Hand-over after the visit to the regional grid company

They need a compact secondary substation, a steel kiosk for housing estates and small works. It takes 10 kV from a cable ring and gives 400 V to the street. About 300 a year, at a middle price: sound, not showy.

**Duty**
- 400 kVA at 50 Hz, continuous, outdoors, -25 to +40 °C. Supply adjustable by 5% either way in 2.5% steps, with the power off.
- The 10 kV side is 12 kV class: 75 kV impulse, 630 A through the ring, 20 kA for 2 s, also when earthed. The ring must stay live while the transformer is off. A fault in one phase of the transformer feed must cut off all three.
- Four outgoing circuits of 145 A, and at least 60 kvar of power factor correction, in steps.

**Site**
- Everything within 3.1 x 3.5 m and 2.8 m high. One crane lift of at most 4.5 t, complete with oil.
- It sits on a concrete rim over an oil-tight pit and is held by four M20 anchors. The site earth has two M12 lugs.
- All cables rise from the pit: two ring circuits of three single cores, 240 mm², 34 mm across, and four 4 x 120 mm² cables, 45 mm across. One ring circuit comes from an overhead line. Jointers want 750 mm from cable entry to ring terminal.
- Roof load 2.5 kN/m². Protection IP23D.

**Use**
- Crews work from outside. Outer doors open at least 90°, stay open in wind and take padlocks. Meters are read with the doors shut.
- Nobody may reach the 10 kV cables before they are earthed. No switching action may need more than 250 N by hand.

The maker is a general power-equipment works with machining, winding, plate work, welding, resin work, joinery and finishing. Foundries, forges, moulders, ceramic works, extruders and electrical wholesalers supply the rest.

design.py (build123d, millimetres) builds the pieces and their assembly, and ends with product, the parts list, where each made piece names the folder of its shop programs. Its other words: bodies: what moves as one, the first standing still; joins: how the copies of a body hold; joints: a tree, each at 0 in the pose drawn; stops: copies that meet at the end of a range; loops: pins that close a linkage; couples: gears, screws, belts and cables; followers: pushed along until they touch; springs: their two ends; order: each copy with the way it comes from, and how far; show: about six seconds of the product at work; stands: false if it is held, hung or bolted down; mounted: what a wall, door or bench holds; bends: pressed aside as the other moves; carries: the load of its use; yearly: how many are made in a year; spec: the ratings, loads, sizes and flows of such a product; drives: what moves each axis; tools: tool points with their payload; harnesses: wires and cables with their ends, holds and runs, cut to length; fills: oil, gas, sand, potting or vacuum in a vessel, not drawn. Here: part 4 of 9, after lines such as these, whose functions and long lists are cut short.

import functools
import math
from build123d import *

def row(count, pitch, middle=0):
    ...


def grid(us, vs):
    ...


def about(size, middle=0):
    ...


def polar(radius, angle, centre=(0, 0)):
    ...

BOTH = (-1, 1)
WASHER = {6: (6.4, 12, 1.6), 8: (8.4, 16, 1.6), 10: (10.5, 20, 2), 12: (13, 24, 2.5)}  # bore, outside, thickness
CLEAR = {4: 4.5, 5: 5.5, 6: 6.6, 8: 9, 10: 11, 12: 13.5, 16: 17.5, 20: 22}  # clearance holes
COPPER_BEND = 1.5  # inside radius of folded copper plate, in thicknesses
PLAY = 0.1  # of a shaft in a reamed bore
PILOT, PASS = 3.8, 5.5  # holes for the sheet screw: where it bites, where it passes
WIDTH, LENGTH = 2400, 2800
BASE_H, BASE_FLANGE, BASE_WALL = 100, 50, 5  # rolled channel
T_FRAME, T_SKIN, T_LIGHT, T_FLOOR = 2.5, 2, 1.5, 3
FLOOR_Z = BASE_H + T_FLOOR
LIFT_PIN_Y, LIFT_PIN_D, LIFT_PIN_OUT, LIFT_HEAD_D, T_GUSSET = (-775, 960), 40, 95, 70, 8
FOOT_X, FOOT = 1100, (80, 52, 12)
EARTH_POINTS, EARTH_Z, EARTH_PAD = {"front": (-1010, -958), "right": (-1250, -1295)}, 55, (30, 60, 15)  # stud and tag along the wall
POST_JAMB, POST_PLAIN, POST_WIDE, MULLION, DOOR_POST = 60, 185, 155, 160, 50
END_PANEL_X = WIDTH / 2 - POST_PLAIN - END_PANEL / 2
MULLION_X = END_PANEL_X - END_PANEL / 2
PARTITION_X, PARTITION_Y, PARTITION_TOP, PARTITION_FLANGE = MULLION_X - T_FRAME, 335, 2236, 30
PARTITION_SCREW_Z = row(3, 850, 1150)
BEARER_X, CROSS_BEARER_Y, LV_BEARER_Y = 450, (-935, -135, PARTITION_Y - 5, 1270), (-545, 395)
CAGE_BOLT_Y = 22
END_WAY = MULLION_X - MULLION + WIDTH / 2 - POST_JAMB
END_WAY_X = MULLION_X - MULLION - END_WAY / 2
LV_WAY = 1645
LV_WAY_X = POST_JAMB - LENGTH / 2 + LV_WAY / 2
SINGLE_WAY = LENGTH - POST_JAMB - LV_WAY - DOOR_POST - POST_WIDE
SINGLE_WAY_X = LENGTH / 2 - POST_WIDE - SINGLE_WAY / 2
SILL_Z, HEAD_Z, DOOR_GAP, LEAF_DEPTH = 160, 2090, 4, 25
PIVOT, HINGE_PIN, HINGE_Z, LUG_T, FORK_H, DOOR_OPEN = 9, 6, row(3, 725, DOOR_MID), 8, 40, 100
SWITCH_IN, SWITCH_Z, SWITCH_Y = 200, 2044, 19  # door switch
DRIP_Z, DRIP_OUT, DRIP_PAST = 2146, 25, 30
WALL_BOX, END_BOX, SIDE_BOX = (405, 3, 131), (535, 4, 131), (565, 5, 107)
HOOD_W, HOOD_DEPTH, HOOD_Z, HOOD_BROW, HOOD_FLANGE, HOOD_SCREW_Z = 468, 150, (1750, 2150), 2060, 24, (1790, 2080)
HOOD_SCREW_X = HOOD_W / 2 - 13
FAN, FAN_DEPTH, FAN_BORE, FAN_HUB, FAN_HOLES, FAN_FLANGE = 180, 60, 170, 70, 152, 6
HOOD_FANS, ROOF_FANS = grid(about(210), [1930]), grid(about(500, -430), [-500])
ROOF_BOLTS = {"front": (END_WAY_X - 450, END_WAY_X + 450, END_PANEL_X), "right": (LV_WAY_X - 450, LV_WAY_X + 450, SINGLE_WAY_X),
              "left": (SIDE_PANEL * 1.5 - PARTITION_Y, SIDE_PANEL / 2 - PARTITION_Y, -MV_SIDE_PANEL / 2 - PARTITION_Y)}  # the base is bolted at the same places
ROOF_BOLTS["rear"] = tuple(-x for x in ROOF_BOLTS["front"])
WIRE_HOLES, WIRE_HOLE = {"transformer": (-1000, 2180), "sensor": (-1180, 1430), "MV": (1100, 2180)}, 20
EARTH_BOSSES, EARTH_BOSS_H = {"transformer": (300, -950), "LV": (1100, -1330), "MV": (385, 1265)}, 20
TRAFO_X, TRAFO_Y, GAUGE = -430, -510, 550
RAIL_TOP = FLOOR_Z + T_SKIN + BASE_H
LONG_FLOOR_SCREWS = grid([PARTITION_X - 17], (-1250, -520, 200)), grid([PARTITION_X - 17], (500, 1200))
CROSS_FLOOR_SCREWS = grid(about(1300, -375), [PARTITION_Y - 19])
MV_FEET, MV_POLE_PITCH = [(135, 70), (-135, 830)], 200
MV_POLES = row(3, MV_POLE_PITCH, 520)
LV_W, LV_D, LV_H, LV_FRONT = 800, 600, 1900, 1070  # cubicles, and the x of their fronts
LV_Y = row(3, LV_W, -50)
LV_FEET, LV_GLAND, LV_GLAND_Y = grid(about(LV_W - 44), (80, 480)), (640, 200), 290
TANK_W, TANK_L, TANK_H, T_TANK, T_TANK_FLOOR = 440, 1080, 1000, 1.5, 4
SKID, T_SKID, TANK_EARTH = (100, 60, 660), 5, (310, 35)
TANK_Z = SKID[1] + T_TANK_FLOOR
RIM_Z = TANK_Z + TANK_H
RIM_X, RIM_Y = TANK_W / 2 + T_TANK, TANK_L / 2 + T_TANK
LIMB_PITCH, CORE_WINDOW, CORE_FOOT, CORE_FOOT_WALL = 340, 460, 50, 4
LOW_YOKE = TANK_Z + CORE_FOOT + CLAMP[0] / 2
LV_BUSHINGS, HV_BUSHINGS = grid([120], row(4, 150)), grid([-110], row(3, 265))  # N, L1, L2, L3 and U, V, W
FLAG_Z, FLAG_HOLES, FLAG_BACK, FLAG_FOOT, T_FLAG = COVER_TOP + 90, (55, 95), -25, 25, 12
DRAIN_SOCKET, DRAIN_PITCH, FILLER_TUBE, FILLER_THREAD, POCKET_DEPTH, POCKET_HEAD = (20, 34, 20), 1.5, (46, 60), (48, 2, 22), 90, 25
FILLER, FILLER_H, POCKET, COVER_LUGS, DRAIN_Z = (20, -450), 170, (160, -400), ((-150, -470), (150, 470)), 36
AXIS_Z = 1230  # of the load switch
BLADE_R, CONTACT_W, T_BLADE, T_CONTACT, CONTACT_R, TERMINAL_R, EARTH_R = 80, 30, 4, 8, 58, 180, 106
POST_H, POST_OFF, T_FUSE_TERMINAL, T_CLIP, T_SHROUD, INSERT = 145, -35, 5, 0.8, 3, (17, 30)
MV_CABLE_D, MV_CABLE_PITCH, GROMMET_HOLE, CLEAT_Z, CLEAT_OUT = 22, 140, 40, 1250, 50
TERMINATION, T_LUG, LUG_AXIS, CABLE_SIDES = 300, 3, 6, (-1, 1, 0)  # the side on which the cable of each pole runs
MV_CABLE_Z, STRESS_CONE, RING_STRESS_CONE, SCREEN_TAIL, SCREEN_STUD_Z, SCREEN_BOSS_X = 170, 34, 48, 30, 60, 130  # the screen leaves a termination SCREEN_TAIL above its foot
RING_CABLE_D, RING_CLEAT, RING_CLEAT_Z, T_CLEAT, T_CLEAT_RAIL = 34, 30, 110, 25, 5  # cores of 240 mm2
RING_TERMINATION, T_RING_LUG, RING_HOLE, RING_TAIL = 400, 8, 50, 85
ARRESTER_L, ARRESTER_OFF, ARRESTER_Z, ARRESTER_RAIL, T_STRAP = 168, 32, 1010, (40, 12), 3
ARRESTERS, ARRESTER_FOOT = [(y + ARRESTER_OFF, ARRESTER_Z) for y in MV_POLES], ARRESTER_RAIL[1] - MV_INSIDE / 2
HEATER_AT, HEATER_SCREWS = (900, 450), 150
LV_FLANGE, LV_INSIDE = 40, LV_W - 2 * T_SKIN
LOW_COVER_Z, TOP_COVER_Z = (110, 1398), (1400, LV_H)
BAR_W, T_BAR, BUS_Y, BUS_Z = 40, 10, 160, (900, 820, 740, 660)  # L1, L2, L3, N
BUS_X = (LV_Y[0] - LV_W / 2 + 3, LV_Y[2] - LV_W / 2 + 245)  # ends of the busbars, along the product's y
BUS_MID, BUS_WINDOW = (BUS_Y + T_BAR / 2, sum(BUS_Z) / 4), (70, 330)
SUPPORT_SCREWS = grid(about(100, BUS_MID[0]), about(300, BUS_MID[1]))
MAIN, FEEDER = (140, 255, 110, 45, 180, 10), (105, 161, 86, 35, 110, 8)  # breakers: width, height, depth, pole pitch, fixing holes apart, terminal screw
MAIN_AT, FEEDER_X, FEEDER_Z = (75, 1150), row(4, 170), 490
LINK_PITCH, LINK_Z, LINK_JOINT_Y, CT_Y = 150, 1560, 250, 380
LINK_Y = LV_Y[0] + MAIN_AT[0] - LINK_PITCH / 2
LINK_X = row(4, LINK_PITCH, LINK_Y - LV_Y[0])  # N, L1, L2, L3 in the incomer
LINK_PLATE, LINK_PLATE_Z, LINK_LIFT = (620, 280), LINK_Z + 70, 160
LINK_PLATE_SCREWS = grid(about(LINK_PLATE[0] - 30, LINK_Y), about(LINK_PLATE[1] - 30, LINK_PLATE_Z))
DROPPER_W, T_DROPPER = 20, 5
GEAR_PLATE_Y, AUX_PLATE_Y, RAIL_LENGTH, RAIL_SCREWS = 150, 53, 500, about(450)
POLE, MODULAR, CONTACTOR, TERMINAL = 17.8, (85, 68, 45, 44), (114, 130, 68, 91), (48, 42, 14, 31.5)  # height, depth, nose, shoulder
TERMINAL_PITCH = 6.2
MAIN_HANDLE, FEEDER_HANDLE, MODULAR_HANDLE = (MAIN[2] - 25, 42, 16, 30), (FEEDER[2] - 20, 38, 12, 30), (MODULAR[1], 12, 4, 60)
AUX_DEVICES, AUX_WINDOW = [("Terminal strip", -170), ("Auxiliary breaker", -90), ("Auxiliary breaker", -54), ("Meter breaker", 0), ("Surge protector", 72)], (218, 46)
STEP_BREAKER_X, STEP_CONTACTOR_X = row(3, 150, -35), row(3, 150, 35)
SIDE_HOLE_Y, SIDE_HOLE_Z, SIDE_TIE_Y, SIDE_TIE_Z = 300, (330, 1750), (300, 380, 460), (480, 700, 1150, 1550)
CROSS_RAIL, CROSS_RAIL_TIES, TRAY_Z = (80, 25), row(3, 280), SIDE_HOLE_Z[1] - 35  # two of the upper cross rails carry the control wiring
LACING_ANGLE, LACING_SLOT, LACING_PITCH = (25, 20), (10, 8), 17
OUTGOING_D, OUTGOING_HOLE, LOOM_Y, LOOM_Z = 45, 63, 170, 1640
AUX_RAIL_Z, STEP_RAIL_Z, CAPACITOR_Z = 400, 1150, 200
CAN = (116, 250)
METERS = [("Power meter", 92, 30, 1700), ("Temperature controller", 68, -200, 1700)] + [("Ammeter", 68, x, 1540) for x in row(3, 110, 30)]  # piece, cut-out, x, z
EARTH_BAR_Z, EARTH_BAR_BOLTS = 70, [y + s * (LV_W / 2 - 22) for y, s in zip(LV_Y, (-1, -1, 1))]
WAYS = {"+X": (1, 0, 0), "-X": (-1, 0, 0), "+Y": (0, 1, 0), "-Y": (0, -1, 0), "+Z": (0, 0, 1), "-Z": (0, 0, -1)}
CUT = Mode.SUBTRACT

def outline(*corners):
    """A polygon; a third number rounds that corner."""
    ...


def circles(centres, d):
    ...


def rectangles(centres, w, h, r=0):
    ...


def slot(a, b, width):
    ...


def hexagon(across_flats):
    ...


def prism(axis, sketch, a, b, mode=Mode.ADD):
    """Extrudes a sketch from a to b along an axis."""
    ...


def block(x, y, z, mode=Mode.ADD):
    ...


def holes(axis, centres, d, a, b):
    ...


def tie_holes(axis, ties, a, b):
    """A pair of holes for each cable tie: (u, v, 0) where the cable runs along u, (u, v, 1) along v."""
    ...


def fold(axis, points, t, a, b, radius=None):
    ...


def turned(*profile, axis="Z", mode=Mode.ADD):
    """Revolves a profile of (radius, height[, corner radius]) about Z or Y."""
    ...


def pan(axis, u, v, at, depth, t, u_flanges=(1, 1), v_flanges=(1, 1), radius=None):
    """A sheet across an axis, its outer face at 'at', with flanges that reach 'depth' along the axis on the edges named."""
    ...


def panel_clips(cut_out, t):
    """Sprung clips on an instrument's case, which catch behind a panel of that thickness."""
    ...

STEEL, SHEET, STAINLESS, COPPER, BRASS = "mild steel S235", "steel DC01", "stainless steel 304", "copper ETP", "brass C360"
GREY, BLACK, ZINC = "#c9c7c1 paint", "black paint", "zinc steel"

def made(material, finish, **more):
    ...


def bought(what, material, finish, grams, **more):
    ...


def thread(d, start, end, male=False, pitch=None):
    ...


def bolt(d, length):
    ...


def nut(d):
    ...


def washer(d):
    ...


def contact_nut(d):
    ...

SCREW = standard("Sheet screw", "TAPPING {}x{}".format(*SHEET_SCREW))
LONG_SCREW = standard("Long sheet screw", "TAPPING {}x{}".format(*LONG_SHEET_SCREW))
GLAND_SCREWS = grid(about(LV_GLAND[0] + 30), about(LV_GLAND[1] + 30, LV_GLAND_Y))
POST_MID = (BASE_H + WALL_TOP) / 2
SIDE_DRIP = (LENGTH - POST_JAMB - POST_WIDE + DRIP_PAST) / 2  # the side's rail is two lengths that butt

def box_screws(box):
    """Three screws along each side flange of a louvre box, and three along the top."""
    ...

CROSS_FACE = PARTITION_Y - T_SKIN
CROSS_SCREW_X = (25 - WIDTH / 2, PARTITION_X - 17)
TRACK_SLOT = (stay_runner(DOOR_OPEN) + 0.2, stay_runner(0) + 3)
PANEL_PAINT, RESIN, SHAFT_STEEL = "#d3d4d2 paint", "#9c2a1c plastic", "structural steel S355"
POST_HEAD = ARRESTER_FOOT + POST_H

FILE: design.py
@made(COPPER, "tin")
def make_fuse_terminal():
    """An angle on a post insulator's head. The origin lies at the bolt of the fuse clip and the cable lug."""
    back = T_FUSE_TERMINAL - T_CONTACT / 2
    with BuildPart() as part:
        fold("Z", [(CONTACT_W / 2, back), (POST_HEAD, back), (POST_HEAD, POST_OFF - CONTACT_W / 2)], T_FUSE_TERMINAL, *about(CONTACT_W), COPPER_BEND * T_FUSE_TERMINAL)
        holes("Y", [(0, 0)], CLEAR[10], *about(T_CONTACT))
        holes("X", [(POST_OFF, 0)], CLEAR[10], POST_HEAD, POST_HEAD + T_FUSE_TERMINAL)
    return part.part


def termination(hole):
    """Lug, sealing sleeve, three sheds, and the stress cone over the end of the screen."""
    barrel, cone = LUG_AXIS - 0.25, STRESS_CONE / 2
    sheds = [p for z in row(3, 40, 150) for p in ((12, z - 8), (28, z - 1, 1), (28, z + 3, 1), (12, z))]
    with BuildPart() as body:
        turned((0, 20), (barrel, 20), (barrel, 45), (10, 45), (12, 70), *sheds, (12, TERMINATION - 90), (cone, TERMINATION - 70), (cone, TERMINATION - 10), (cone - 3, TERMINATION), (0, TERMINATION))
    with BuildPart() as part:
        prism("Z", slot((0, 0), (20, 0), 24), 0, T_LUG)
        add(facing((0, 0, LUG_AXIS), "+X") * body.part)
        holes("Z", [(0, 0)], hole, 0, T_LUG)
    return part.part


@bought("indoor cable termination 12 kV 35 mm2 with shear-bolt lug M10", "copper", RESIN, 90)
def make_fuse_termination():
    return termination(10.5)


@bought("indoor cable termination 12 kV 35 mm2 with shear-bolt lug M12", "copper", RESIN, 90)
def make_bushing_termination():
    return termination(13)


@bought("indoor cable termination 12 kV 240 mm2 with shear-bolt lug M10", "copper", RESIN, 700)
def make_ring_termination():
    """The origin lies at the bolt, in the middle of the switch's terminal."""
    face, end = -T_CONTACT / 2, -RING_TERMINATION
    sheds = [p for z in row(2, 60, -220) for p in ((21, z), (38, z - 3, 1), (38, z + 1, 1), (21, z + 10))]
    with BuildPart() as part:
        turned((0, end), (22, end), (RING_STRESS_CONE / 2, end + 20), (RING_STRESS_CONE / 2, end + 100), (21, end + 120), *sheds, (21, -100), (16, -90), (16, -70, 3), (0, -70))
        prism("Y", slot((0, 0), (0, -75), 26), face - T_RING_LUG, face)
        holes("Y", [(0, 0)], 10.5, face - T_RING_LUG, face)
    return part.part


def grommet(bore, hole=GROMMET_HOLE):
    r = hole / 2
    with BuildPart() as part:
        turned((bore / 2, -2), (r + 3, -2), (r + 3, 0), (r, 0), (r, T_SKIN), (r + 4, T_SKIN), (r + 4, 4), (r - 5, 8), (bore / 2, 8))
    return part.part


@bought("EPDM cable sleeve for a 40 hole, cable 22", "rubber EPDM", "black rubber", 14)
def make_cable_sleeve():
    return grommet(MV_CABLE_D)


@bought("EPDM cable sleeve for a 50 hole, cable 34", "rubber EPDM", "black rubber", 16)
def make_ring_sleeve():
    return grommet(RING_CABLE_D, RING_HOLE)


@bought("EPDM cable sleeve for a 63 hole, cable 45", "rubber EPDM", "black rubber", 22)
def make_outgoing_sleeve():
    return grommet(OUTGOING_D, OUTGOING_HOLE)


def cleat(y, pitch=MV_CABLE_PITCH, d=MV_CABLE_D):
    with BuildPart() as part:
        block(about(2 * pitch + d + 38), y, about(T_CLEAT))
        holes("Z", grid(row(3, pitch), [0]), d, *about(T_CLEAT))
        holes("Y", grid(about(pitch), [0]), CLEAR[8], *y)
    return part.part


@made("PA6 cast", "black plastic")
def make_cleat_base():
    return cleat((0, CLEAT_OUT))


@made("PA6 cast", "black plastic")
def make_cleat_cap():
    return cleat((-22, 0))


RING_CLEAT_BOLTS = grid(about(MV_POLE_PITCH, MV_POLES[1]), [RING_CLEAT_Z])


@made("PA6 cast", "black plastic")
def make_ring_cleat():
    """Two halves clamp the three cores of a ring cable."""
    return cleat((0, RING_CLEAT), MV_POLE_PITCH, RING_CABLE_D)


@made(STEEL, PANEL_PAINT)
def make_cleat_rail():
    x = RING_CLEAT
    with BuildPart() as part:
        fold("Y", [(x, RING_CLEAT_Z + 20), (x, T_SKIN), (x + 50, T_SKIN)], T_CLEAT_RAIL, *about(MV_POLE_PITCH + 80, MV_POLES[1]))
        holes("X", RING_CLEAT_BOLTS, 8, x, x + T_CLEAT_RAIL)
        holes("X", [(MV_POLES[1], SCREEN_STUD_Z)], 8, x, x + T_CLEAT_RAIL)  # the cable's screens are earthed here
    return part.part


@bought("indoor metal-oxide surge arrester 12 kV 10 kA, 168 long, M10", "silicone-housed zinc oxide", "#8a8f94 plastic", 1300,
        threads=[thread(10, (0, 0, -10), (0, 0, 0), True), thread(10, (0, 0, ARRESTER_L), (0, 0, ARRESTER_L - 16))])
def make_surge_arrester():
    sheds = [p for z in row(5, 26, 78) for p in ((24, z - 4, 1.5), (40, z - 2, 1), (40, z + 1, 1), (24, z + 6, 1.5))]
    with BuildPart() as part:
        turned((0, -10), (5, -10), (5, 0), (24, 0), *sheds, (24, ARRESTER_L - 8), (20, ARRESTER_L), (0, ARRESTER_L))
        holes("Z", [(0, 0)], 10, ARRESTER_L - 16, ARRESTER_L)
    return part.part


@made(STEEL, PANEL_PAINT)
def make_arrester_rail():
    """Welded along the panel's side, and tapped at each pole; in the fuse panel it carries the post insulators."""
    w, t = ARRESTER_RAIL
    with BuildPart() as part:
        block((-t, 0), about(2 * MV_POLE_PITCH + 60), about(w))
        holes("X", grid(row(3, MV_POLE_PITCH), [0]), 10, -t, 0)
    return part.part


ARRESTER_CAP = ARRESTER_FOOT + ARRESTER_L


@made(COPPER, "tin")
def make_arrester_strap():
    """From the back of a cable terminal to its arrester's cap. The origin lies at the terminal's bolt."""
    y, z, edge = (T_CONTACT / 2, T_CONTACT / 2 + T_STRAP), ARRESTER_Z - AXIS_Z + TERMINAL_R, 20
    with BuildPart() as part:
        fold("Z", [(edge, y[0]), (ARRESTER_CAP, y[0]), (ARRESTER_CAP, ARRESTER_OFF + CONTACT_W / 2)], T_STRAP, *about(CONTACT_W, z), COPPER_BEND * T_STRAP)
        prism("Y", outline((edge, z), (edge, 14, 10), (-14, 14, 10), (-14, -14, 8), (5, -14, 3), (5, z)), *y)
        holes("Y", [(0, 0)], CLEAR[10], *y)
        holes("X", [(ARRESTER_OFF, z)], CLEAR[10], ARRESTER_CAP, ARRESTER_CAP + T_STRAP)
    return part.part


@bought("enclosure heater 230 V 100 W with thermostat and thermal fuse, touch-safe", "aluminium", "aluminium", 450)
def make_room_heater():
    with BuildPart() as part:
        block(about(70), about(HEATER_SCREWS + 20), (0, 3))
        prism("Z", rectangles(grid(row(7, 11), [0]), 4, HEATER_SCREWS - 24), 3, 45)
        holes("Z", grid([0], about(HEATER_SCREWS)), PASS, 0, 3)
    return part.part


# ================================================================ LV board
def cover_screws(span):
    return grid(about(LV_W - 44), (span[0] + 40, span[1] - 40))


@made(SHEET, PANEL_PAINT)
def make_lv_left_side():
    x = (-LV_W / 2, T_SKIN - LV_W / 2)
    with BuildPart() as part:
        pan("X", (0, LV_D), (0, LV_H), x[0], LV_FLANGE, T_SKIN)
        prism("X", rectangles([BUS_MID], *BUS_WINDOW, 10), *x, CUT)
        holes("X", SUPPORT_SCREWS, CLEAR[6], *x)
        holes("X", grid([SIDE_HOLE_Y], SIDE_HOLE_Z), 80, *x)  # control wiring
        tie_holes("X", [(*p, 1) for p in grid(SIDE_TIE_Y, SIDE_TIE_Z)], *x)
        holes("Y", cover_screws(LOW_COVER_Z)[:2] + cover_screws(TOP_COVER_Z)[:2], PILOT, 0, T_SKIN)
        holes("Y", [(22 - LV_W / 2, EARTH_BAR_Z)], CLEAR[8], 0, T_SKIN)
        holes("Z", LV_FEET[:2], CLEAR[6], 0, T_SKIN)
    return part.part


@made(SHEET, PANEL_PAINT)
def make_lv_right_side():
    with BuildPart() as part:
        add(make_lv_left_side())
        mirror(about=Plane.YZ, mode=Mode.REPLACE)
    return part.part


@made(SHEET, PANEL_PAINT)
def make_lv_cross_rail():
    with BuildPart() as part:
        pan("Z", about(LV_INSIDE), about(CROSS_RAIL[0]), 0, CROSS_RAIL[1], T_SKIN)
        tie_holes("Z", [(x, 0, 0) for x in CROSS_RAIL_TIES], 0, T_SKIN)
    return part.part


@made(SHEET, PANEL_PAINT)
def make_lacing_bar():
    """Welded across a cubicle by its end tabs; cables are tied to the bridges between its slots."""
    h, flange = LACING_ANGLE
    with BuildPart() as part:
        pan("Y", about(LV_INSIDE), about(h), 0, flange, T_SKIN, v_flanges=(0, 1))
        prism("Y", rectangles(grid(row(40, LACING_PITCH), [-2]), *LACING_SLOT), 0, T_SKIN, CUT)
    return part.part


@made(SHEET, PANEL_PAINT)
def make_lv_roof():
    with BuildPart() as part:
        block(about(LV_W - 8), (0, LV_D), (0, T_LIGHT))
        prism("Z", rectangles(grid(row(3, 220), row(6, 20, 450)), 200, 8), *about(10), CUT)
    return part.part


def gear_plate(height, fixings, d):
    with BuildPart() as part:
        pan("Y", about(LV_INSIDE), about(height), 0, 25, T_SKIN)
        holes("Y", fixings, d, 0, T_SKIN)
    return part.part


def breaker_screws(breaker, x):
    return grid(about(breaker[3], x), about(breaker[4]))


@made(SHEET, PANEL_PAINT)
def make_main_breaker_plate():
    return gear_plate(240, breaker_screws(MAIN, MAIN_AT[0]), 5)


@made(SHEET, PANEL_PAINT)
def make_feeder_plate():
    return gear_plate(160, [p for x in FEEDER_X for p in breaker_screws(FEEDER, x)], 5)


@made(SHEET, PANEL_PAINT)
def make_rail_plate():
    return gear_plate(200, grid(RAIL_SCREWS, [0]), PILOT)


@made(SHEET, PANEL_PAINT)
def make_capacitor_shelf():
    return gear_plate(200, grid(STEP_CONTACTOR_X, [0]), CLEAR[12])


def front_cover(span, cut_outs, vented):
    """Keeps hands from the bars; toggles and meters show through it."""
    with BuildPart() as part:
        block(about(LV_W - 4), (-T_SKIN, 0), span)
        holes("Y", cover_screws(span), PASS, -T_SKIN, 0)
        for centres, w, h in cut_outs + [(grid(row(3, 220), row(5, 20, span[0] + 90)), 200, 8)] * vented:
            prism("Y", rectangles(centres, w, h), *about(10), CUT)
    return part.part


@made(SHEET, PANEL_PAINT)
def make_incomer_cover():
    return front_cover(LOW_COVER_Z, [([MAIN_AT], 100, 110), ([(0, AUX_RAIL_Z)], *AUX_WINDOW)], True)


@made(SHEET, PANEL_PAINT)
def make_feeder_cover():
    return front_cover(LOW_COVER_Z, [(grid(FEEDER_X, [FEEDER_Z]), 80, 70)], True)


@made(SHEET, PANEL_PAINT)
def make_capacitor_cover():
    return front_cover(LOW_COVER_Z, [], True)


@made(SHEET, PANEL_PAINT)
def make_meter_panel():  # cutout 92 and cutout 68
    return front_cover(TOP_COVER_Z, [([(x, z)], size, size) for _, size, x, z in METERS], False)


@made(SHEET, PANEL_PAINT)
def make_blank_panel():
    return front_cover(TOP_COVER_Z, [], True)


@made(SHEET, PANEL_PAINT)
def make_controller_panel():
    return front_cover(TOP_COVER_Z, [([METERS[0][2:]], 92, 92)], False)


def instrument(bezel, cut_out, depth, front):
    with BuildPart() as part:
        block(about(bezel), about(bezel), (0, front))
        block(about(0.8 * bezel), about(0.62 * bezel, 0.08 * bezel), (front - 0.5, front), CUT)
        block(about(cut_out - 1), about(cut_out - 1), (-depth, 0))
        panel_clips(cut_out, T_SKIN)
    return part.part


@bought("three-phase energy and power meter 96 x 96, 400 V, 5 A inputs, 5 W", "PC V0", "black plastic", 300)
def make_power_meter():
    return instrument(96, 92, 60, 12)


@bought("power factor controller 96 x 96, 6 steps, 230 V 5 W", "PC V0", "black plastic", 350)
def make_power_factor_controller():
    return instrument(96, 92, 60, 12)


@bought("moving-iron ammeter 72 x 72, 600/5 A", "PC V0", "black plastic", 150)
def make_ammeter():
    return instrument(72, 68, 45, 6)


@bought("fan thermostat 72 x 72 for Pt100, 230 V, relay 3 A", "PC V0", "black plastic", 200)
def make_temperature_controller():
    return instrument(72, 68, 70, 6)


def pads_of(breaker):
    """Middles of the six terminals, and the height of their faces over the breaker's back."""
    return grid(row(3, breaker[3]), about(0.89 * breaker[1])), 0.3 * breaker[2] + 4


def handle_shape(handle, width, throws=(0,), play=0, mode=Mode.ADD):
    """A breaker's handle on its hub, at each of those angles from on."""
    height, length, t, throw = handle
    tips = [polar(length, 90 - throw / 2 + angle, (0, height)) for angle in throws]
    prism("X", circles([(0, height)], 2 * t + play), *about(width + play), mode)
    for tip in tips:
        prism("X", slot((0, height), tip, t + play), *about(width + play), mode)
    return tips


def handle_slot(handle, width):
    tips = handle_shape(handle, width, (0, handle[3]), PLAY, CUT)
    prism("X", outline((0, handle[0]), *tips), *about(width + PLAY), CUT)


def breaker_handle(handle, width):
    with BuildPart() as part:
        handle_shape(handle, width)
    return part.part


def breaker_case(breaker, handle):
    w, h, depth, pitch, _, screw = breaker
    pads, face = pads_of(breaker)
    with BuildPart() as part:
        block(about(w), about(h), (0, depth))
        prism("Z", rectangles(grid(row(3, pitch), about(h)), 0.7 * pitch, 0.22 * h), face - 4, depth, CUT)
        holes("Z", breaker_screws(breaker, 0), 5.4, 0, depth)
        holes("Z", pads, screw + 1, face - 18, face - 4)
        handle_slot(handle, pitch / 2)
    return part.part


def pad_shapes(breaker, pads):
    return rectangles(pads, 0.66 * breaker[3], 0.11 * breaker[1])


def breaker_pads(breaker):
    pads, face = pads_of(breaker)
    with BuildPart() as part:
        prism("Z", pad_shapes(breaker, pads), face - 4, face)
        holes("Z", pads, breaker[5], face - 4, face)
    return part.part


def pad_threads(breaker):
    pads, face = pads_of(breaker)
    return [thread(breaker[5], (*p, face), (*p, face - 4)) for p in pads]


MAIN_UNIT, FEEDER_UNIT = "incoming MCCB with toggle handle, 3-pole 630 A 50 kA", "feeder MCCB with tunnel terminals, 3-pole 250 A 36 kA"


@bought(MAIN_UNIT, "BMC", "dark grey plastic", 3473)
def make_main_breaker():
    return breaker_case(MAIN, MAIN_HANDLE)


@bought(MAIN_UNIT, "PA6-GF30 V0", "black plastic", 40)
def make_main_breaker_handle():
    return breaker_handle(MAIN_HANDLE, MAIN[3] / 2)


@bought(MAIN_UNIT, "silver-plated copper", "silver", 161, threads=pad_threads(MAIN))
def make_main_breaker_pads():
    return breaker_pads(MAIN)


@bought(FEEDER_UNIT, "BMC", "dark grey plastic", 1270)
def make_feeder_breaker():
    return breaker_case(FEEDER, FEEDER_HANDLE)


@bought(FEEDER_UNIT, "PA6-GF30 V0", "black plastic", 20)
def make_feeder_breaker_handle():
    return breaker_handle(FEEDER_HANDLE, FEEDER[3] / 2)


TUNNEL_D, TUNNEL_H, TUNNEL_Z = 18, 30, pads_of(FEEDER)[1] + 11


@bought(FEEDER_UNIT, "silver-plated copper", "silver", 290, threads=pad_threads(FEEDER)[1::2])
def make_feeder_breaker_pads():
    """The lower three have tunnel terminals for cores of 120 mm2."""
    pads, face = pads_of(FEEDER)
    plain, lower, top = breaker_pads(FEEDER), pads[::2], face + TUNNEL_H
    with BuildPart() as part:
        add(plain)
        prism("Z", pad_shapes(FEEDER, lower), face, top)
        holes("Y", [(x, TUNNEL_Z) for x, _ in lower], TUNNEL_D, -FEEDER[1], lower[0][1])
        prism("Z", circles(lower, 14), top, top + 5)  # clamping screws
        for p in lower:
            prism("Z", hexagon(6).moved(Pos(*p)), top, top + 5, CUT)
    return part.part


MAIN_BACK, FEEDER_BACK = MAIN[2] + 6, FEEDER[2] + 6  # y of their plates
MAIN_PAD_Y, FEEDER_PAD_Y = MAIN_BACK - pads_of(MAIN)[1], FEEDER_BACK - pads_of(FEEDER)[1]
MAIN_PAD_Z, FEEDER_PAD_Z = about(0.89 * MAIN[1], MAIN_AT[1]), about(0.89 * FEEDER[1], FEEDER_Z)
MAIN_POLES = row(3, MAIN[3], MAIN_AT[0])
LINK_UNDER = LINK_Z - T_BAR / 2 - FLOOR_Z
CT_WINDOW = (BAR_W + 1, T_BAR + 1)
CT_Z = LINK_UNDER + CT_WINDOW[1] / 2
FLAG_FACE = TRAFO_X + LV_BUSHINGS[0][0] + FLAG_BACK
FLAG_BOLT_Z = [RAIL_TOP + FLAG_Z + z for z in FLAG_HOLES]


@made(COPPER, "tin")
def make_transformer_link():
    """From a bushing's flag up, sideways and through the partition; y = 0 at the flag."""
    shift, knees, z, end = LINK_Y - TRAFO_Y, (FLAG_FACE + 80, FLAG_FACE + 360), about(T_BAR, LINK_Z), LV_FRONT - LINK_JOINT_Y
    with BuildPart() as part:
        fold("Y", [(FLAG_FACE - T_BAR, FLAG_BOLT_Z[0] - 20), (FLAG_FACE - T_BAR, z[1]), (knees[0], z[1])], T_BAR, *about(BAR_W), COPPER_BEND * T_BAR)
        prism("Z", slot((knees[0], 0), (knees[1], shift), BAR_W), *z)
        block((knees[1], end + 20), about(BAR_W, shift), z)
        holes("X", grid([0], FLAG_BOLT_Z), CLEAR[12], FLAG_FACE - T_BAR, FLAG_FACE)  # bar end 40
        holes("Z", [(end, shift)], CLEAR[12], *z)
    return part.part


def bar_slots(centres, w, h, a, b):
    """Routed slots, their corners drilled out."""
    prism("X", rectangles(centres, w + 0.3, h + 0.3), a, b, CUT)
    holes("X", [p for u, v in centres for p in grid(about(w - 2, u), about(h - 2, v))], 5, a, b)


@made("GPO-3 laminate", "#a8322a plastic")
def make_link_plate():
    with BuildPart() as part:
        prism("X", rectangles([(LINK_Y, LINK_PLATE_Z)], *LINK_PLATE, 5), -6, 0)
        bar_slots(grid(row(4, LINK_PITCH, LINK_Y), [LINK_Z]), BAR_W, T_BAR, -6, 0)
        holes("X", LINK_PLATE_SCREWS, PASS, -6, 0)
    return part.part


@bought("bar-mounted measuring CT 600/5 A, class 0.5, 5 VA", "PC V0 with iron and copper", "black plastic", 350, threads=[thread(4, (0, CT_WINDOW[1] / 2, -5), (0, 16, -5))])
def make_current_transformer():
    with BuildPart() as part:
        prism("Z", rectangles([(0, 8)], 70, 89, 6), 0, 30)
        prism("Z", rectangles([(0, 0)], *CT_WINDOW), 0, 30, CUT)  # CT window for a bar 40x10
        block(about(12), (CT_WINDOW[1] / 2, 16), (-10, 0))
        holes("Y", [(0, -5)], 4, 0, 16)  # for the screw that holds it on the bar
    return part.part

def incomer_bar(side):
    """From under a link down to the main breaker; the outer ones close in to its pole pitch."""
    x, pole, y = side * LINK_PITCH, side * MAIN[3], (MAIN_PAD_Y - T_BAR, MAIN_PAD_Y)
    high, low = LINK_UNDER - 45, MAIN_PAD_Z[1] + 45
    with BuildPart() as part:
        fold("X", [(LINK_JOINT_Y + 20, LINK_UNDER), (y[0], LINK_UNDER), (y[0], high)], T_BAR, *about(30, x), COPPER_BEND * T_BAR)
        prism("Y", slot((x, high), (pole, low), 30), *y)
        block(about(30, pole), y, (MAIN_PAD_Z[1] - 13, low))
        holes("Z", [(x, LINK_JOINT_Y)], CLEAR[12], LINK_UNDER - T_BAR, LINK_UNDER)
        holes("Y", [(pole, MAIN_PAD_Z[1])], CLEAR[10], *y)
    return part.part


@made(COPPER, "tin")
def make_left_incomer_bar():
    return incomer_bar(-1)


@made(COPPER, "tin")
def make_middle_incomer_bar():
    return incomer_bar(0)


@made(COPPER, "tin")
def make_right_incomer_bar():
    return incomer_bar(1)


@made(COPPER, "tin")
def make_neutral_riser():
    with BuildPart() as part:
        fold("X", [(LINK_JOINT_Y + 20, LINK_UNDER), (BUS_Y + 50, LINK_UNDER), (BUS_Y + 50, BUS_Z[3] + 64), (BUS_Y + T_BAR, BUS_Z[3] + 28), (BUS_Y + T_BAR, BUS_Z[3] - 20)], T_BAR, *about(BAR_W))
        holes("Z", [(0, LINK_JOINT_Y)], CLEAR[12], LINK_UNDER - T_BAR, LINK_UNDER)
        holes("Y", [(0, BUS_Z[3])], CLEAR[12], BUS_Y + T_BAR, BUS_Y + 2 * T_BAR)
    return part.part


def dropper(pad_y, pad_z, bus_z, w, t, screws, tail):
    """A stepped bar from a breaker's terminal back to the face of its busbar."""
    up = math.copysign(1, bus_z - pad_z)
    step = bus_z - up * (36 - t)
    with BuildPart() as part:
        fold("X", [(pad_y - t, pad_z - up * tail), (pad_y - t, step), (BUS_Y - t, step), (BUS_Y - t, bus_z + up * BAR_W / 2)], t, *about(w))
        holes("Y", [(0, pad_z)], CLEAR[screws[0]], pad_y - t, pad_y)
        holes("Y", [(0, bus_z)], CLEAR[screws[1]], BUS_Y - t, BUS_Y)
    return part.part


def main_dropper(phase):
    return dropper(MAIN_PAD_Y, MAIN_PAD_Z[0], BUS_Z[phase], 30, T_BAR, (10, 12), 13)


def feeder_dropper(phase):
    return dropper(FEEDER_PAD_Y, FEEDER_PAD_Z[1], BUS_Z[phase], DROPPER_W, T_DROPPER, (8, 8), 8.5)


@made(COPPER, "tin")
def make_short_main_dropper():
    return main_dropper(0)


@made(COPPER, "tin")
def make_middle_main_dropper():
    return main_dropper(1)


@made(COPPER, "tin")
def make_long_main_dropper():
    return main_dropper(2)


@made(COPPER, "tin")
def make_long_feeder_dropper():
    return feeder_dropper(0)


@made(COPPER, "tin")
def make_middle_feeder_dropper():
    return feeder_dropper(1)


@made(COPPER, "tin")
def make_short_feeder_dropper():
    return feeder_dropper(2)


STEP_TAPS, AUX_TAPS, NEUTRAL_TAP = row(9, 22, -260), row(4, 22, 230), 320  # tapped M8, in their cubicles
PEN_TAPS = [x + (FEEDER_X[1] - FEEDER_X[0]) / 2 for x in FEEDER_X]  # tapped M10, where a spanner passes between the feeders


@made(COPPER, "copper")
def make_lv_busbar():
    with BuildPart() as part:
        block(BUS_X, (0, T_BAR), about(BAR_W))
        holes("Y", [(LV_Y[0] + x, 0) for x in (LINK_X[0], *MAIN_POLES)], CLEAR[12], 0, T_BAR)
        for y, taps in zip(LV_Y, ([*AUX_TAPS, NEUTRAL_TAP], [x for middle in FEEDER_X for x in row(3, FEEDER[3], middle)], STEP_TAPS)):
            holes("Y", [(y + x, 0) for x in taps], 8, 0, T_BAR)
        holes("Y", [(LV_Y[1] + x, 0) for x in PEN_TAPS], 10, 0, T_BAR)
    return part.part


@made("GPO-3 laminate", "#a8322a plastic")
def make_busbar_support():
    with BuildPart() as part:
        prism("X", rectangles([BUS_MID], 130, 370, 5), 0, 12)
        bar_slots(grid([BUS_MID[0]], BUS_Z), T_BAR, BAR_W, 0, 12)
        holes("X", SUPPORT_SCREWS, 6, 0, 12)
    return part.part


EARTH_TAPS = (-280, -110, AUX_DEVICES[-1][1], NEUTRAL_TAP)  # in the incomer: base, terminal strip, surge protector, neutral


@made(COPPER, "copper")
def make_earth_bar():
    with BuildPart() as part:
        block((EARTH_BAR_BOLTS[0] - 20, EARTH_BAR_BOLTS[-1] + 20), (-5, 0), about(BAR_W))
        holes("Y", grid(EARTH_BAR_BOLTS + row(8, 60, LV_Y[1]), [0]), CLEAR[8], -5, 0)
        holes("Y", [(LV_Y[0] + x, 0) for x in EARTH_TAPS], 8, -5, 0)
    return part.part


@made("aluminium 5052-H32", "aluminium")
def make_gland_plate():
    with BuildPart() as part:
        prism("Z", rectangles([(0, LV_GLAND_Y)], LV_GLAND[0] + 60, LV_GLAND[1] + 60, 5), 0, T_SKIN)
        holes("Z", GLAND_SCREWS, CLEAR[6], 0, T_SKIN)
        holes("Z", grid(FEEDER_X, [LV_GLAND_Y]), OUTGOING_HOLE, 0, T_SKIN)
    return part.part


@bought("DIN rail 35 x 7.5, EN 60715, 500 long", "steel", ZINC, 165)
def make_din_rail():
    half = [(12.5, 1), (12.5, 7.5), (17.5, 7.5), (17.5, 6.5), (13.5, 6.5), (13.5, 0)]
    with BuildPart() as part:
        prism("X", outline(*half, *[(-y, z) for y, z in half[::-1]]), *about(RAIL_LENGTH))
        prism("Z", rectangles(grid(row(19, 25), [0]), 15, 5.3, 2.6), -1, 2, CUT)
    return part.part


def mouth(case, end):
    """Floor of the upper (1) or lower (-1) terminals of a device on the rail."""
    return 0, end * (case[0] / 2 - 8), 0.55 * case[3] + 5.5


def rail_device(poles, case, pitch=POLE, toggle=False):
    """Its back lies on z = 0 and the rail's face at z = 5.5 (DIN foot)."""
    w, (h, depth, nose, shoulder) = poles * pitch, case
    with BuildPart() as part:
        block(about(w), about(h), (0, shoulder + 5.5))
        block(about(w), about(nose), (0, depth + 5.5))
        block(about(w), about(32), (0, 5.5), CUT)
        block(about(w), about(35.2), (4.3, 5.5), CUT)
        prism("Z", rectangles(grid(row(poles, pitch), about(h)), 0.7 * pitch, 16), *about(10, mouth(case, 1)[2]), CUT)
        holes("Z", grid(row(poles, pitch), about(h - 20)), 0.45 * pitch, shoulder, shoulder + 5.5)  # terminal screws
        if toggle:
            handle_slot(MODULAR_HANDLE, w - 6)
    return part.part


def modular_handle(poles):
    return breaker_handle(MODULAR_HANDLE, poles * POLE - 6)


STEP_UNIT, AUXILIARY_UNIT, METER_UNIT = (f"miniature breaker {rating} 15 kA" for rating in ("3-pole C50 400 V", "2-pole C10 230 V", "4-pole C6 400 V"))


@bought(STEP_UNIT, "PA6-GF30 V0", "light grey plastic", 324)
def make_step_breaker():
    return rail_device(3, MODULAR, toggle=True)


@bought(STEP_UNIT, "PA6-GF30 V0", "black plastic", 6)
def make_step_breaker_handle():
    return modular_handle(3)


@bought("capacitor contactor 3-pole 30 kvar 400 V, coil 230 V", "PA6-GF30 V0", "light grey plastic", 600)
def make_step_contactor():
    return rail_device(3, CONTACTOR)


@bought(AUXILIARY_UNIT, "PA6-GF30 V0", "light grey plastic", 196)
def make_auxiliary_breaker():
    return rail_device(2, MODULAR, toggle=True)


@bought(AUXILIARY_UNIT, "PA6-GF30 V0", "black plastic", 4)
def make_auxiliary_breaker_handle():
    return modular_handle(2)


@bought(METER_UNIT, "PA6-GF30 V0", "light grey plastic", 392)
def make_meter_breaker():
    return rail_device(4, MODULAR, toggle=True)


@bought(METER_UNIT, "PA6-GF30 V0", "black plastic", 8)
def make_meter_breaker_handle():
    return modular_handle(4)


@bought("surge arrester class II, 3P+N, 275 V 40 kA, with back-up fuses", "PA6-GF30 V0", "light grey plastic", 284)
def make_surge_protector():
    return rail_device(4, MODULAR)


@bought("rail terminal strip 6-way 4 mm2 32 A", "PA6-GF30 V0", "light grey plastic", 60)
def make_terminal_strip():
    return rail_device(6, TERMINAL, TERMINAL_PITCH)


@bought("three-phase power capacitor 30 kvar 440 V, 116 x 250, 8 W, with discharge resistors", "aluminium", "aluminium", 2800, threads=[thread(12, (0, 0, -16), (0, 0, 0), True)])
def make_capacitor():
    with BuildPart() as part:
        turned((0, -16), (6, -16), (6, 0), (CAN[0] / 2, 0, 4), (CAN[0] / 2, CAN[1], 4), (0, CAN[1]))
        block(about(54), about(40), (CAN[1], CAN[1] + 35))
    return part.part


# ================================================================ Where each copy goes, in the order of assembly
PLACES, BODIES = {}, {"kiosk": []}
JOINS, JOINTS, STOPS, LOOPS, COUPLES, FOLLOWERS, SPRINGS, BENDS, DRIVES, FILLS, HARNESSES = ([] for _ in range(11))


def facing(point, way, x=None):
    """The place of a piece whose own +Z points that way."""
    return Plane(origin=point, x_dir=WAYS[x or ("+Y" if way[1] == "X" else "+X")], z_dir=WAYS[way]).location


class Bench:
    """A unit under assembly: its frame in the product, its steps, and the body that its pieces move with."""

    def __init__(self, frame=Location(), steps=None, body=None, name=None):
        self.frame, self.steps, self.body, self.name = frame, [] if steps is None else steps, body, name

    def at(self, frame=Location(), body=None):
        """The same steps, in another frame or on another body."""
        return Bench(self.frame * frame, self.steps, body or self.body)

    def aside(self, name, frame=Location(), body=None):
        """A group that is built apart and put in later."""
        return Bench(self.frame * frame, None, body or self.body, name)

    def point(self, *p):
        return [round(v, 3) for v in (self.frame * Pos(*p)).position]

    def way(self, way):
        return [round(v, 6) for v in (self.frame * Pos(*WAYS.get(way, way))).position - self.frame.position]

    def copy(self, piece, spot=Location(), body=None):
        PLACES.setdefault(piece, []).append(self.frame * spot)
        name = f"{piece}-{len(PLACES[piece])}"
        if body or self.body:
            BODIES.setdefault(body or self.body, []).append(name)
        return name

    def step(self, names, way, travel):
        """way: an axis such as "+Z", a list of moves from the place outward, or how it is formed in place."""
        if isinstance(way, list):
            how = {"path": [self.way(move) for move in way]}
        else:
            how = {"from": self.way(way), "travel": travel} if way in WAYS or isinstance(way, tuple) else {"in_place": way}
        self.steps.append({"put": list(names), **(how if self.steps else {})})

    def fit(self, piece, spot=Location(), way="+Z", travel=100, body=None, **joins):
        """One copy, or one at each of several spots; weld=..., glue=... name what each is joined to."""
        names = [self.copy(piece, s, body) for s in (spot if isinstance(spot, list) else [spot])]
        self.step(names, way, travel)
        for kind, others in joins.items():
            JOINS.extend([name, other, kind] for name in names for other in ([others] if isinstance(others, str) else others))
        return names if isinstance(spot, list) else names[0]

    def fasten(self, piece, points, way, travel=25, path=None, **more):
        """Screws, nuts or washers that bear at the points and come from that way."""
        return self.fit(piece, [facing(p, way) for p in points], path or way, travel, **more)

    def bolt_up(self, d, length, points, way, grip, spring=False, beyond=(), room=2):
        """Bolts from that way through a grip, with nuts behind it; joints that carry current get conical washers. beyond: further moves on the way out."""
        out, back = Vector(WAYS[way]), {"+": "-", "-": "+"}[way[0]] + way[1]
        layers = [(bolt(d, length), 0, way, length + room), (contact_nut(d) if spring else nut(d), grip, back, grip - length - room)]
        return [self.fasten(piece, [tuple(Vector(p) - out * depth) for p in points], side, path=[tuple(out * travel), *beyond]) for piece, depth, side, travel in layers][0]

    def unit(self, pieces, spot, way, travel):
        """A bought unit of several pieces, each with its body."""
        names = [self.copy(piece, spot, body) for piece, body in pieces.items()]
        self.step(names, way, travel)
        return names

    def cast(self, piece, inserts):
        """The inserts, {piece: spots}, stand in the mould, and the piece is cast round them."""
        names = {insert: self.fit(insert, spots) for insert, spots in inserts.items()}
        return self.fit(piece, overmould=sum(names.values(), [])), names

    def put(self, group, way="+Z", travel=100):
        self.steps.append({"group": group.name, "steps": group.steps})
        self.step(["@" + group.name], way, travel)

    def joint(self, name, kind, on, at, axis, span=None, **more):
        """A joint that moves the body of the same name."""
        JOINTS.append({"name": name, "type": kind, "on": on, "moves": name, "at": self.point(*at), "axis": self.way(axis), **({"range": list(span)} if span else {}), **more})


station = Bench()

# ---------------------------------------------------------------- Base, MIG welded
WALLS = {"front": Pos(0, -LENGTH / 2), "right": Pos(WIDTH / 2, 0) * Rot(Z=90), "rear": Pos(0, LENGTH / 2) * Rot(Z=180), "left": Pos(-WIDTH / 2, 0) * Rot(Z=270)}
HIGH = 2500  # a lift that clears the walls
long_bearer = station.fit("Long bearer", Pos(BEARER_X, LENGTH / 2 - BASE_WALL) * Rot(Z=-90))
cross_bearers = station.fit("Cross bearer", [Pos(BASE_WALL - WIDTH / 2, y) for y in CROSS_BEARER_Y], "-X", weld=long_bearer)
lv_bearers = station.fit("LV bearer", [Pos(BEARER_X + BASE_WALL, y) for y in LV_BEARER_Y], "+X", weld=long_bearer)
anchor_feet = []
channels = {"left": station.fit("Left channel", WALLS["left"], "-X", weld=cross_bearers), "right": station.fit("Right channel", WALLS["right"], "+X", weld=lv_bearers)}
for side in ("front", "rear"):
    wall = station.at(WALLS[side])
    channels[side] = wall.fit(side.capitalize() + " channel", way="-Y", weld=[channels["left"], channels["right"], long_bearer])
    anchor_feet += wall.fit("Anchor foot", [Pos(s * FOOT_X, 0) for s in BOTH], "-Y", weld=channels[side])
for side, s in (("right", 1), ("left", -1)):
    wall = station.at(WALLS[side])
    for y in LIFT_PIN_Y:
        gusset = wall.fit("Pin gusset", facing((s * y, 36, BASE_H / 2), "-Y"), [(0, 60, 0), (0, 0, 150)], weld=channels[side])
        wall.fit("Lifting pin", facing((s * y, 0, BASE_H / 2), "-Y"), "-Y", weld=[channels[side], gusset])
earth_pads = {side: station.at(WALLS[side]).fit("Earth pad", facing((x, 0, EARTH_Z), "-Y"), "-Y", weld=channels[side]) for side, (x, _) in EARTH_POINTS.items()}
trafo_floor = station.fit("Transformer floor", Pos(0, 0, BASE_H), weld=[channels["left"], channels["front"], long_bearer])
mv_floor = station.fit("MV floor", Pos(0, 0, BASE_H), weld=[channels["left"], channels["rear"], long_bearer])
lv_floor = station.fit("LV floor", Pos(0, 0, BASE_H), weld=[channels[side] for side in ("right", "front", "rear")])
floor_studs = {}
for (room, p), floor in zip(EARTH_BOSSES.items(), (trafo_floor, lv_floor, mv_floor)):
    station.fit("Earth boss", Pos(*p, FLOOR_Z), weld=floor)
    floor_studs[room] = station.fit(bolt(8, 16), Pos(*p, FLOOR_Z + EARTH_BOSS_H))
tray = station.fit("Oil tray", Pos(TRAFO_X, TRAFO_Y, FLOOR_Z), weld=trafo_floor)
rails = station.fit("Transformer rail", [Pos(TRAFO_X + s * (GAUGE - BASE_FLANGE) / 2, TRAFO_Y, FLOOR_Z + T_SKIN) * Rot(Z=-90 * s) for s in BOTH], travel=150, weld=tray)

# ---------------------------------------------------------------- Cage, stitch welded, then bolted to the base
# wall, middle, width, family of sill, head and seal; for each leaf its piece, its joint and its louvre box
DOORWAYS = [("front", END_WAY_X, END_WAY, "End", [("Transformer side leaf", "transformer side door", END_BOX), ("Transformer lock leaf", "transformer door", END_BOX)]),
            ("right", LV_WAY_X, LV_WAY, "LV", [("Meter leaf", "meter door", SIDE_BOX), ("Feeder leaf", "feeder door", SIDE_BOX)]),
            ("right", SINGLE_WAY_X, SINGLE_WAY, "Single", [("Capacitor leaf", "capacitor door", SIDE_BOX)]),
            ("rear", -END_WAY_X, END_WAY, "End", [("MV side leaf", "MV side door", None), ("MV lock leaf", "MV door", None)])]
BOX_PIECES = {WALL_BOX: ("Wall louvre box", "Narrow filter mat"), END_BOX: ("End louvre box", "Wide filter mat"), SIDE_BOX: ("Side louvre box", "Wide filter mat")}
SIGNS = {"transformer side door": [("Room label", 0, 1335)],
         "transformer door": [("Rating plate", 0, 1535), ("Safety sign", 0, 1272)],
         "meter door": [("Safety sign", -120, 1236), ("Safety sign", 120, 1236)],
         "feeder door": [("Safety sign", 0, 1595), ("Room label", 0, 1322), ("Notice plate", 0, 1182)],
         "capacitor door": [("Room label", 0, 1335)],
         "MV side door": [("Room label", 0, 1335)],
         "MV door": [("Safety sign", 0, 1272)]}
SWITCHED_DOORS = ("transformer door", "feeder door", "MV door")  # each lights its room
OVER = Rot(Y=180)  # turns a piece of one section end for end, for the other hand

cage = station.aside("cage")
front, right, rear, left = (cage.at(WALLS[side]) for side in ("front", "right", "rear", "left"))
jambs, sills, heads = [], [], []


def frame_doorway(number, first, post, spot):
    """Sill and head on the post that stands already, then the other post."""
    side, x, _, family, _ = DOORWAYS[number]
    wall = cage.at(WALLS[side])
    sills.append(wall.fit(family + " sill", Pos(x, 0), "+X", weld=first))
    heads.append(wall.fit(family + " head", Pos(x, 0), "+X", weld=first))
    jambs.append({-1: first, 1: wall.fit(post, Pos(0, 0, POST_MID) * spot, "+X", weld=[sills[-1], heads[-1]])})
    return jambs[-1][1]


first_post = front.fit("Barrier post", Pos(-WIDTH / 2, 0, POST_MID))
last = frame_doorway(0, first_post, "Mullion", Pos(MULLION_X, 0))
hood_panel = front.fit("Hood panel", Pos(END_PANEL_X, 0), "+X", weld=last)
last = right.fit("Corner post", Pos(-LENGTH / 2, 0, POST_MID), "-Y", weld=hood_panel)
last = frame_doorway(1, last, "Door post", Pos(LV_WAY_X + (LV_WAY + DOOR_POST) / 2, 0))
last = frame_doorway(2, last, "Wide corner post", Pos(LENGTH / 2, 0) * OVER)
last = rear.fit("Rear panel", Pos(-END_PANEL_X, 0), "-Y", weld=last)
last = rear.fit("Mullion", Pos(-MULLION_X, 0, POST_MID) * OVER, "-Y", weld=last)
last = frame_doorway(3, last, "Corner post", Pos(WIDTH / 2, 0) * OVER)
last = left.fit("Plain side panel", Pos(ROOF_BOLTS["left"][2], 0), "-Y", weld=last)
side_panels = [left.fit("Vented side panel", Pos(ROOF_BOLTS["left"][1], 0), "-Y", weld=last)]
side_panels.insert(0, left.fit("Vented side panel", Pos(ROOF_BOLTS["left"][0], 0), "-Y", weld=[side_panels[0], first_post]))
front.fit("End drip rail", Pos(END_WAY_X, 0, DRIP_Z), "-Y", weld=heads[0])
for x, behind in zip(about(SIDE_DRIP, (POST_JAMB - POST_WIDE) / 2), (heads[1:2], heads[1:3])):
    right.fit("Side drip rail", Pos(x, 0, DRIP_Z), "-Y", weld=behind)
rear.fit("End drip rail", Pos(-END_WAY_X, 0, DRIP_Z), "-Y", weld=heads[3])


def leaves_of(number):
    """For each leaf of a doorway: piece, joint, louvre box, hand, width, and its frame in the product."""
    side, x, way, _, leaves = DOORWAYS[number]
    width = (way - DOOR_GAP) / len(leaves) - DOOR_GAP
    return [(*entry, hand, width, WALLS[side] * Pos(x + hand * (way / 2 - DOOR_GAP - width / 2), 0)) for entry, hand in zip(leaves, BOTH[-len(leaves):])]


tracks = {}
for number in range(len(DOORWAYS)):
    for _, door, _, hand, width, frame in leaves_of(number):
        here, pivot = cage.at(frame), hand * (width / 2 - PIVOT)
        here.fit("Hinge lug", [Pos(pivot, PIVOT, z) * (OVER if hand > 0 else Rot()) for z in HINGE_Z], "-Y", weld=jambs[number][hand])
        tracks[door] = here.fit("Stay track", Pos(pivot - hand * sum(TRACK_SLOT) / 2, 0), [(0, 0, 100), (0, -150, 0)], weld=sills[number])
        if door in SWITCHED_DOORS:
            here.fit("Door switch bracket", Pos(SWITCH_IN - width / 2, 0), [(0, 0, -100), (0, -150, 0)], weld=heads[number])
station.put(cage, travel=300)
for side, places in ROOF_BOLTS.items():
    for k, x in enumerate(places):
        t = T_SKIN if side == "left" or (side != "right" and k == 2) else T_FRAME
        station.at(WALLS[side]).fasten(bolt(8, 16), [(x, CAGE_BOLT_Y, BASE_H + t)], "+Z", path=[(0, 0, 25), (0, 70, 0), (0, 0, HIGH)])
for side, (x, tag) in EARTH_POINTS.items():
    wall = station.at(WALLS[side])
    wall.fasten(washer(12), [(x, -EARTH_PAD[2], EARTH_Z)], "-Y", 60)
    wall.fasten(bolt(12, 16), [(x, -EARTH_PAD[2] - WASHER[12][2], EARTH_Z)], "-Y", 60)
    wall.fit("Earth tag", facing((tag, 0, EARTH_Z), "-Y"), "-Y", glue=channels[side])

# ---------------------------------------------------------------- Partitions and ventilation
station.fit("Cross partition", way=[(60, 0, 0), (0, 0, HIGH)])
partitions = {}
for piece, end, screws in (("Rear partition", 1, LONG_FLOOR_SCREWS[1]), ("Front partition", -1, LONG_FLOOR_SCREWS[0])):
    partitions[end] = station.fit(piece, travel=HIGH)
    station.fasten("Wire grommet", [(PARTITION_X, y, z) for y, z in WIRE_HOLES.values() if y * end > 0], "-X", snap=partitions[end])
    station.fasten(bolt(6, 10), [(x, y, FLOOR_Z + T_LIGHT) for x, y in screws], "+Z")
    station.fasten(bolt(6, 10), [(PARTITION_X - T_LIGHT, end * (LENGTH / 2 - 25), z) for z in PARTITION_SCREW_Z], "-X")
station.fasten(SCREW, [(x, CROSS_FACE - T_LIGHT, z) for x, z in grid(CROSS_SCREW_X, PARTITION_SCREW_Z)], "-Y")
station.fasten(bolt(6, 10), [(x, y, FLOOR_Z + T_LIGHT) for x, y in CROSS_FLOOR_SCREWS], "+Z")


def fit_louvre_box(here, box, skin):
    piece, mat = BOX_PIECES[box]
    here.fit(mat, way="-Y", glue=skin)
    here.fit(piece, way="-Y")
    here.fasten(SCREW, [(x, -T_LIGHT, z) for x, z in box_screws(box)], "-Y", 60)


def fit_fan(here, name):
    """The frame's +Z points into the room; the fan blows out through the sheet."""
    parts = here.unit({"Fan frame": None, "Fan rotor": name}, Location(), "+Z", 100)
    here.fasten(LONG_SCREW, [(x, y, FAN_FLANGE) for x, y in grid(about(FAN_HOLES), about(FAN_HOLES))], "+Z", 80)
    here.joint(name, "hinge", "kiosk", (0, 0, FAN_FLANGE), "+Z")
    DRIVES.append({"joint": name, "by": parts, "rated": 0.09, "peak": 0.12, "speed": 2600 * 6, "brake": False})
    return parts[0]


panel = station.at(WALLS["front"] * Pos(END_PANEL_X, 0))
fit_louvre_box(panel, WALL_BOX, hood_panel)
hood = panel.aside("hood")
hood.fit("Hood screen", Pos(0, -HOOD_DEPTH / 2, HOOD_Z[0] + 8), "-Z", weld=hood.fit("Hood"))
panel.put(hood, "-Y")
panel.fasten(SCREW, [(x, T_SKIN, z) for x, z in grid(about(2 * HOOD_SCREW_X), HOOD_SCREW_Z)], "+Y")
hood_fans = [fit_fan(panel.at(facing((x, T_SKIN, z), "+Y")), f"hood fan {k}") for k, (x, z) in enumerate(HOOD_FANS, 1)]
for x, skin in zip(ROOF_BOLTS["left"], side_panels):
    fit_louvre_box(station.at(WALLS["left"] * Pos(x, 0)), SIDE_BOX, skin)

# ---------------------------------------------------------------- Transformer
TRAFO = Pos(TRAFO_X, TRAFO_Y, RAIL_TOP)
HALF_TURNS = (Rot(), Rot(Z=180))
trafo = station.aside("transformer", TRAFO)
tank_floor = trafo.fit("Tank floor", Pos(0, 0, SKID[1]))
skids = trafo.fit("Tank skid", [Pos(0, y) for y in about(GAUGE)], "-Z", weld=tank_floor)
end_walls = [trafo.at(turn).fit(piece, Pos(0, TANK_L / 2, TANK_Z), "+Y", weld=tank_floor) for turn, piece in zip(HALF_TURNS, ("Rear fin wall", "End fin wall"))]
side_walls = [trafo.at(turn * Rot(Z=90)).fit("Side fin wall", Pos(0, TANK_W / 2, TANK_Z), "+Y", weld=[tank_floor, *end_walls]) for turn in HALF_TURNS]
end_rims = [trafo.at(turn).fit("End rim", Pos(0, RIM_Y, RIM_Z), weld=onto) for turn, onto in zip(HALF_TURNS, end_walls)]
for turn, side_wall in zip(HALF_TURNS, side_walls):
    trafo.at(turn * Rot(Z=90)).fit("Side rim", Pos(0, RIM_X, RIM_Z), weld=[side_wall, *end_rims])
trafo.at(HALF_TURNS[1]).fasten("Drain socket", [(0, RIM_Y, TANK_Z + DRAIN_Z)], "+Y", 200, weld=end_walls[1])
trafo.at(HALF_TURNS[1]).fasten("Drain valve", [(0, RIM_Y + DRAIN_SOCKET[2], TANK_Z + DRAIN_Z)], "+Y", 200)

active = trafo.aside("active part")
low_yoke = active.fit("Core yoke", Pos(0, 0, LOW_YOKE) * Rot(X=180))
active.fit("Middle core limb", Pos(0, 0, LOW_YOKE), glue=low_yoke)  # the edges of the stacked limbs and lower yoke are bonded with varnish
active.fit("Outer core limb", [turn * Pos(0, LIMB_PITCH, LOW_YOKE) for turn in HALF_TURNS], glue=low_yoke)
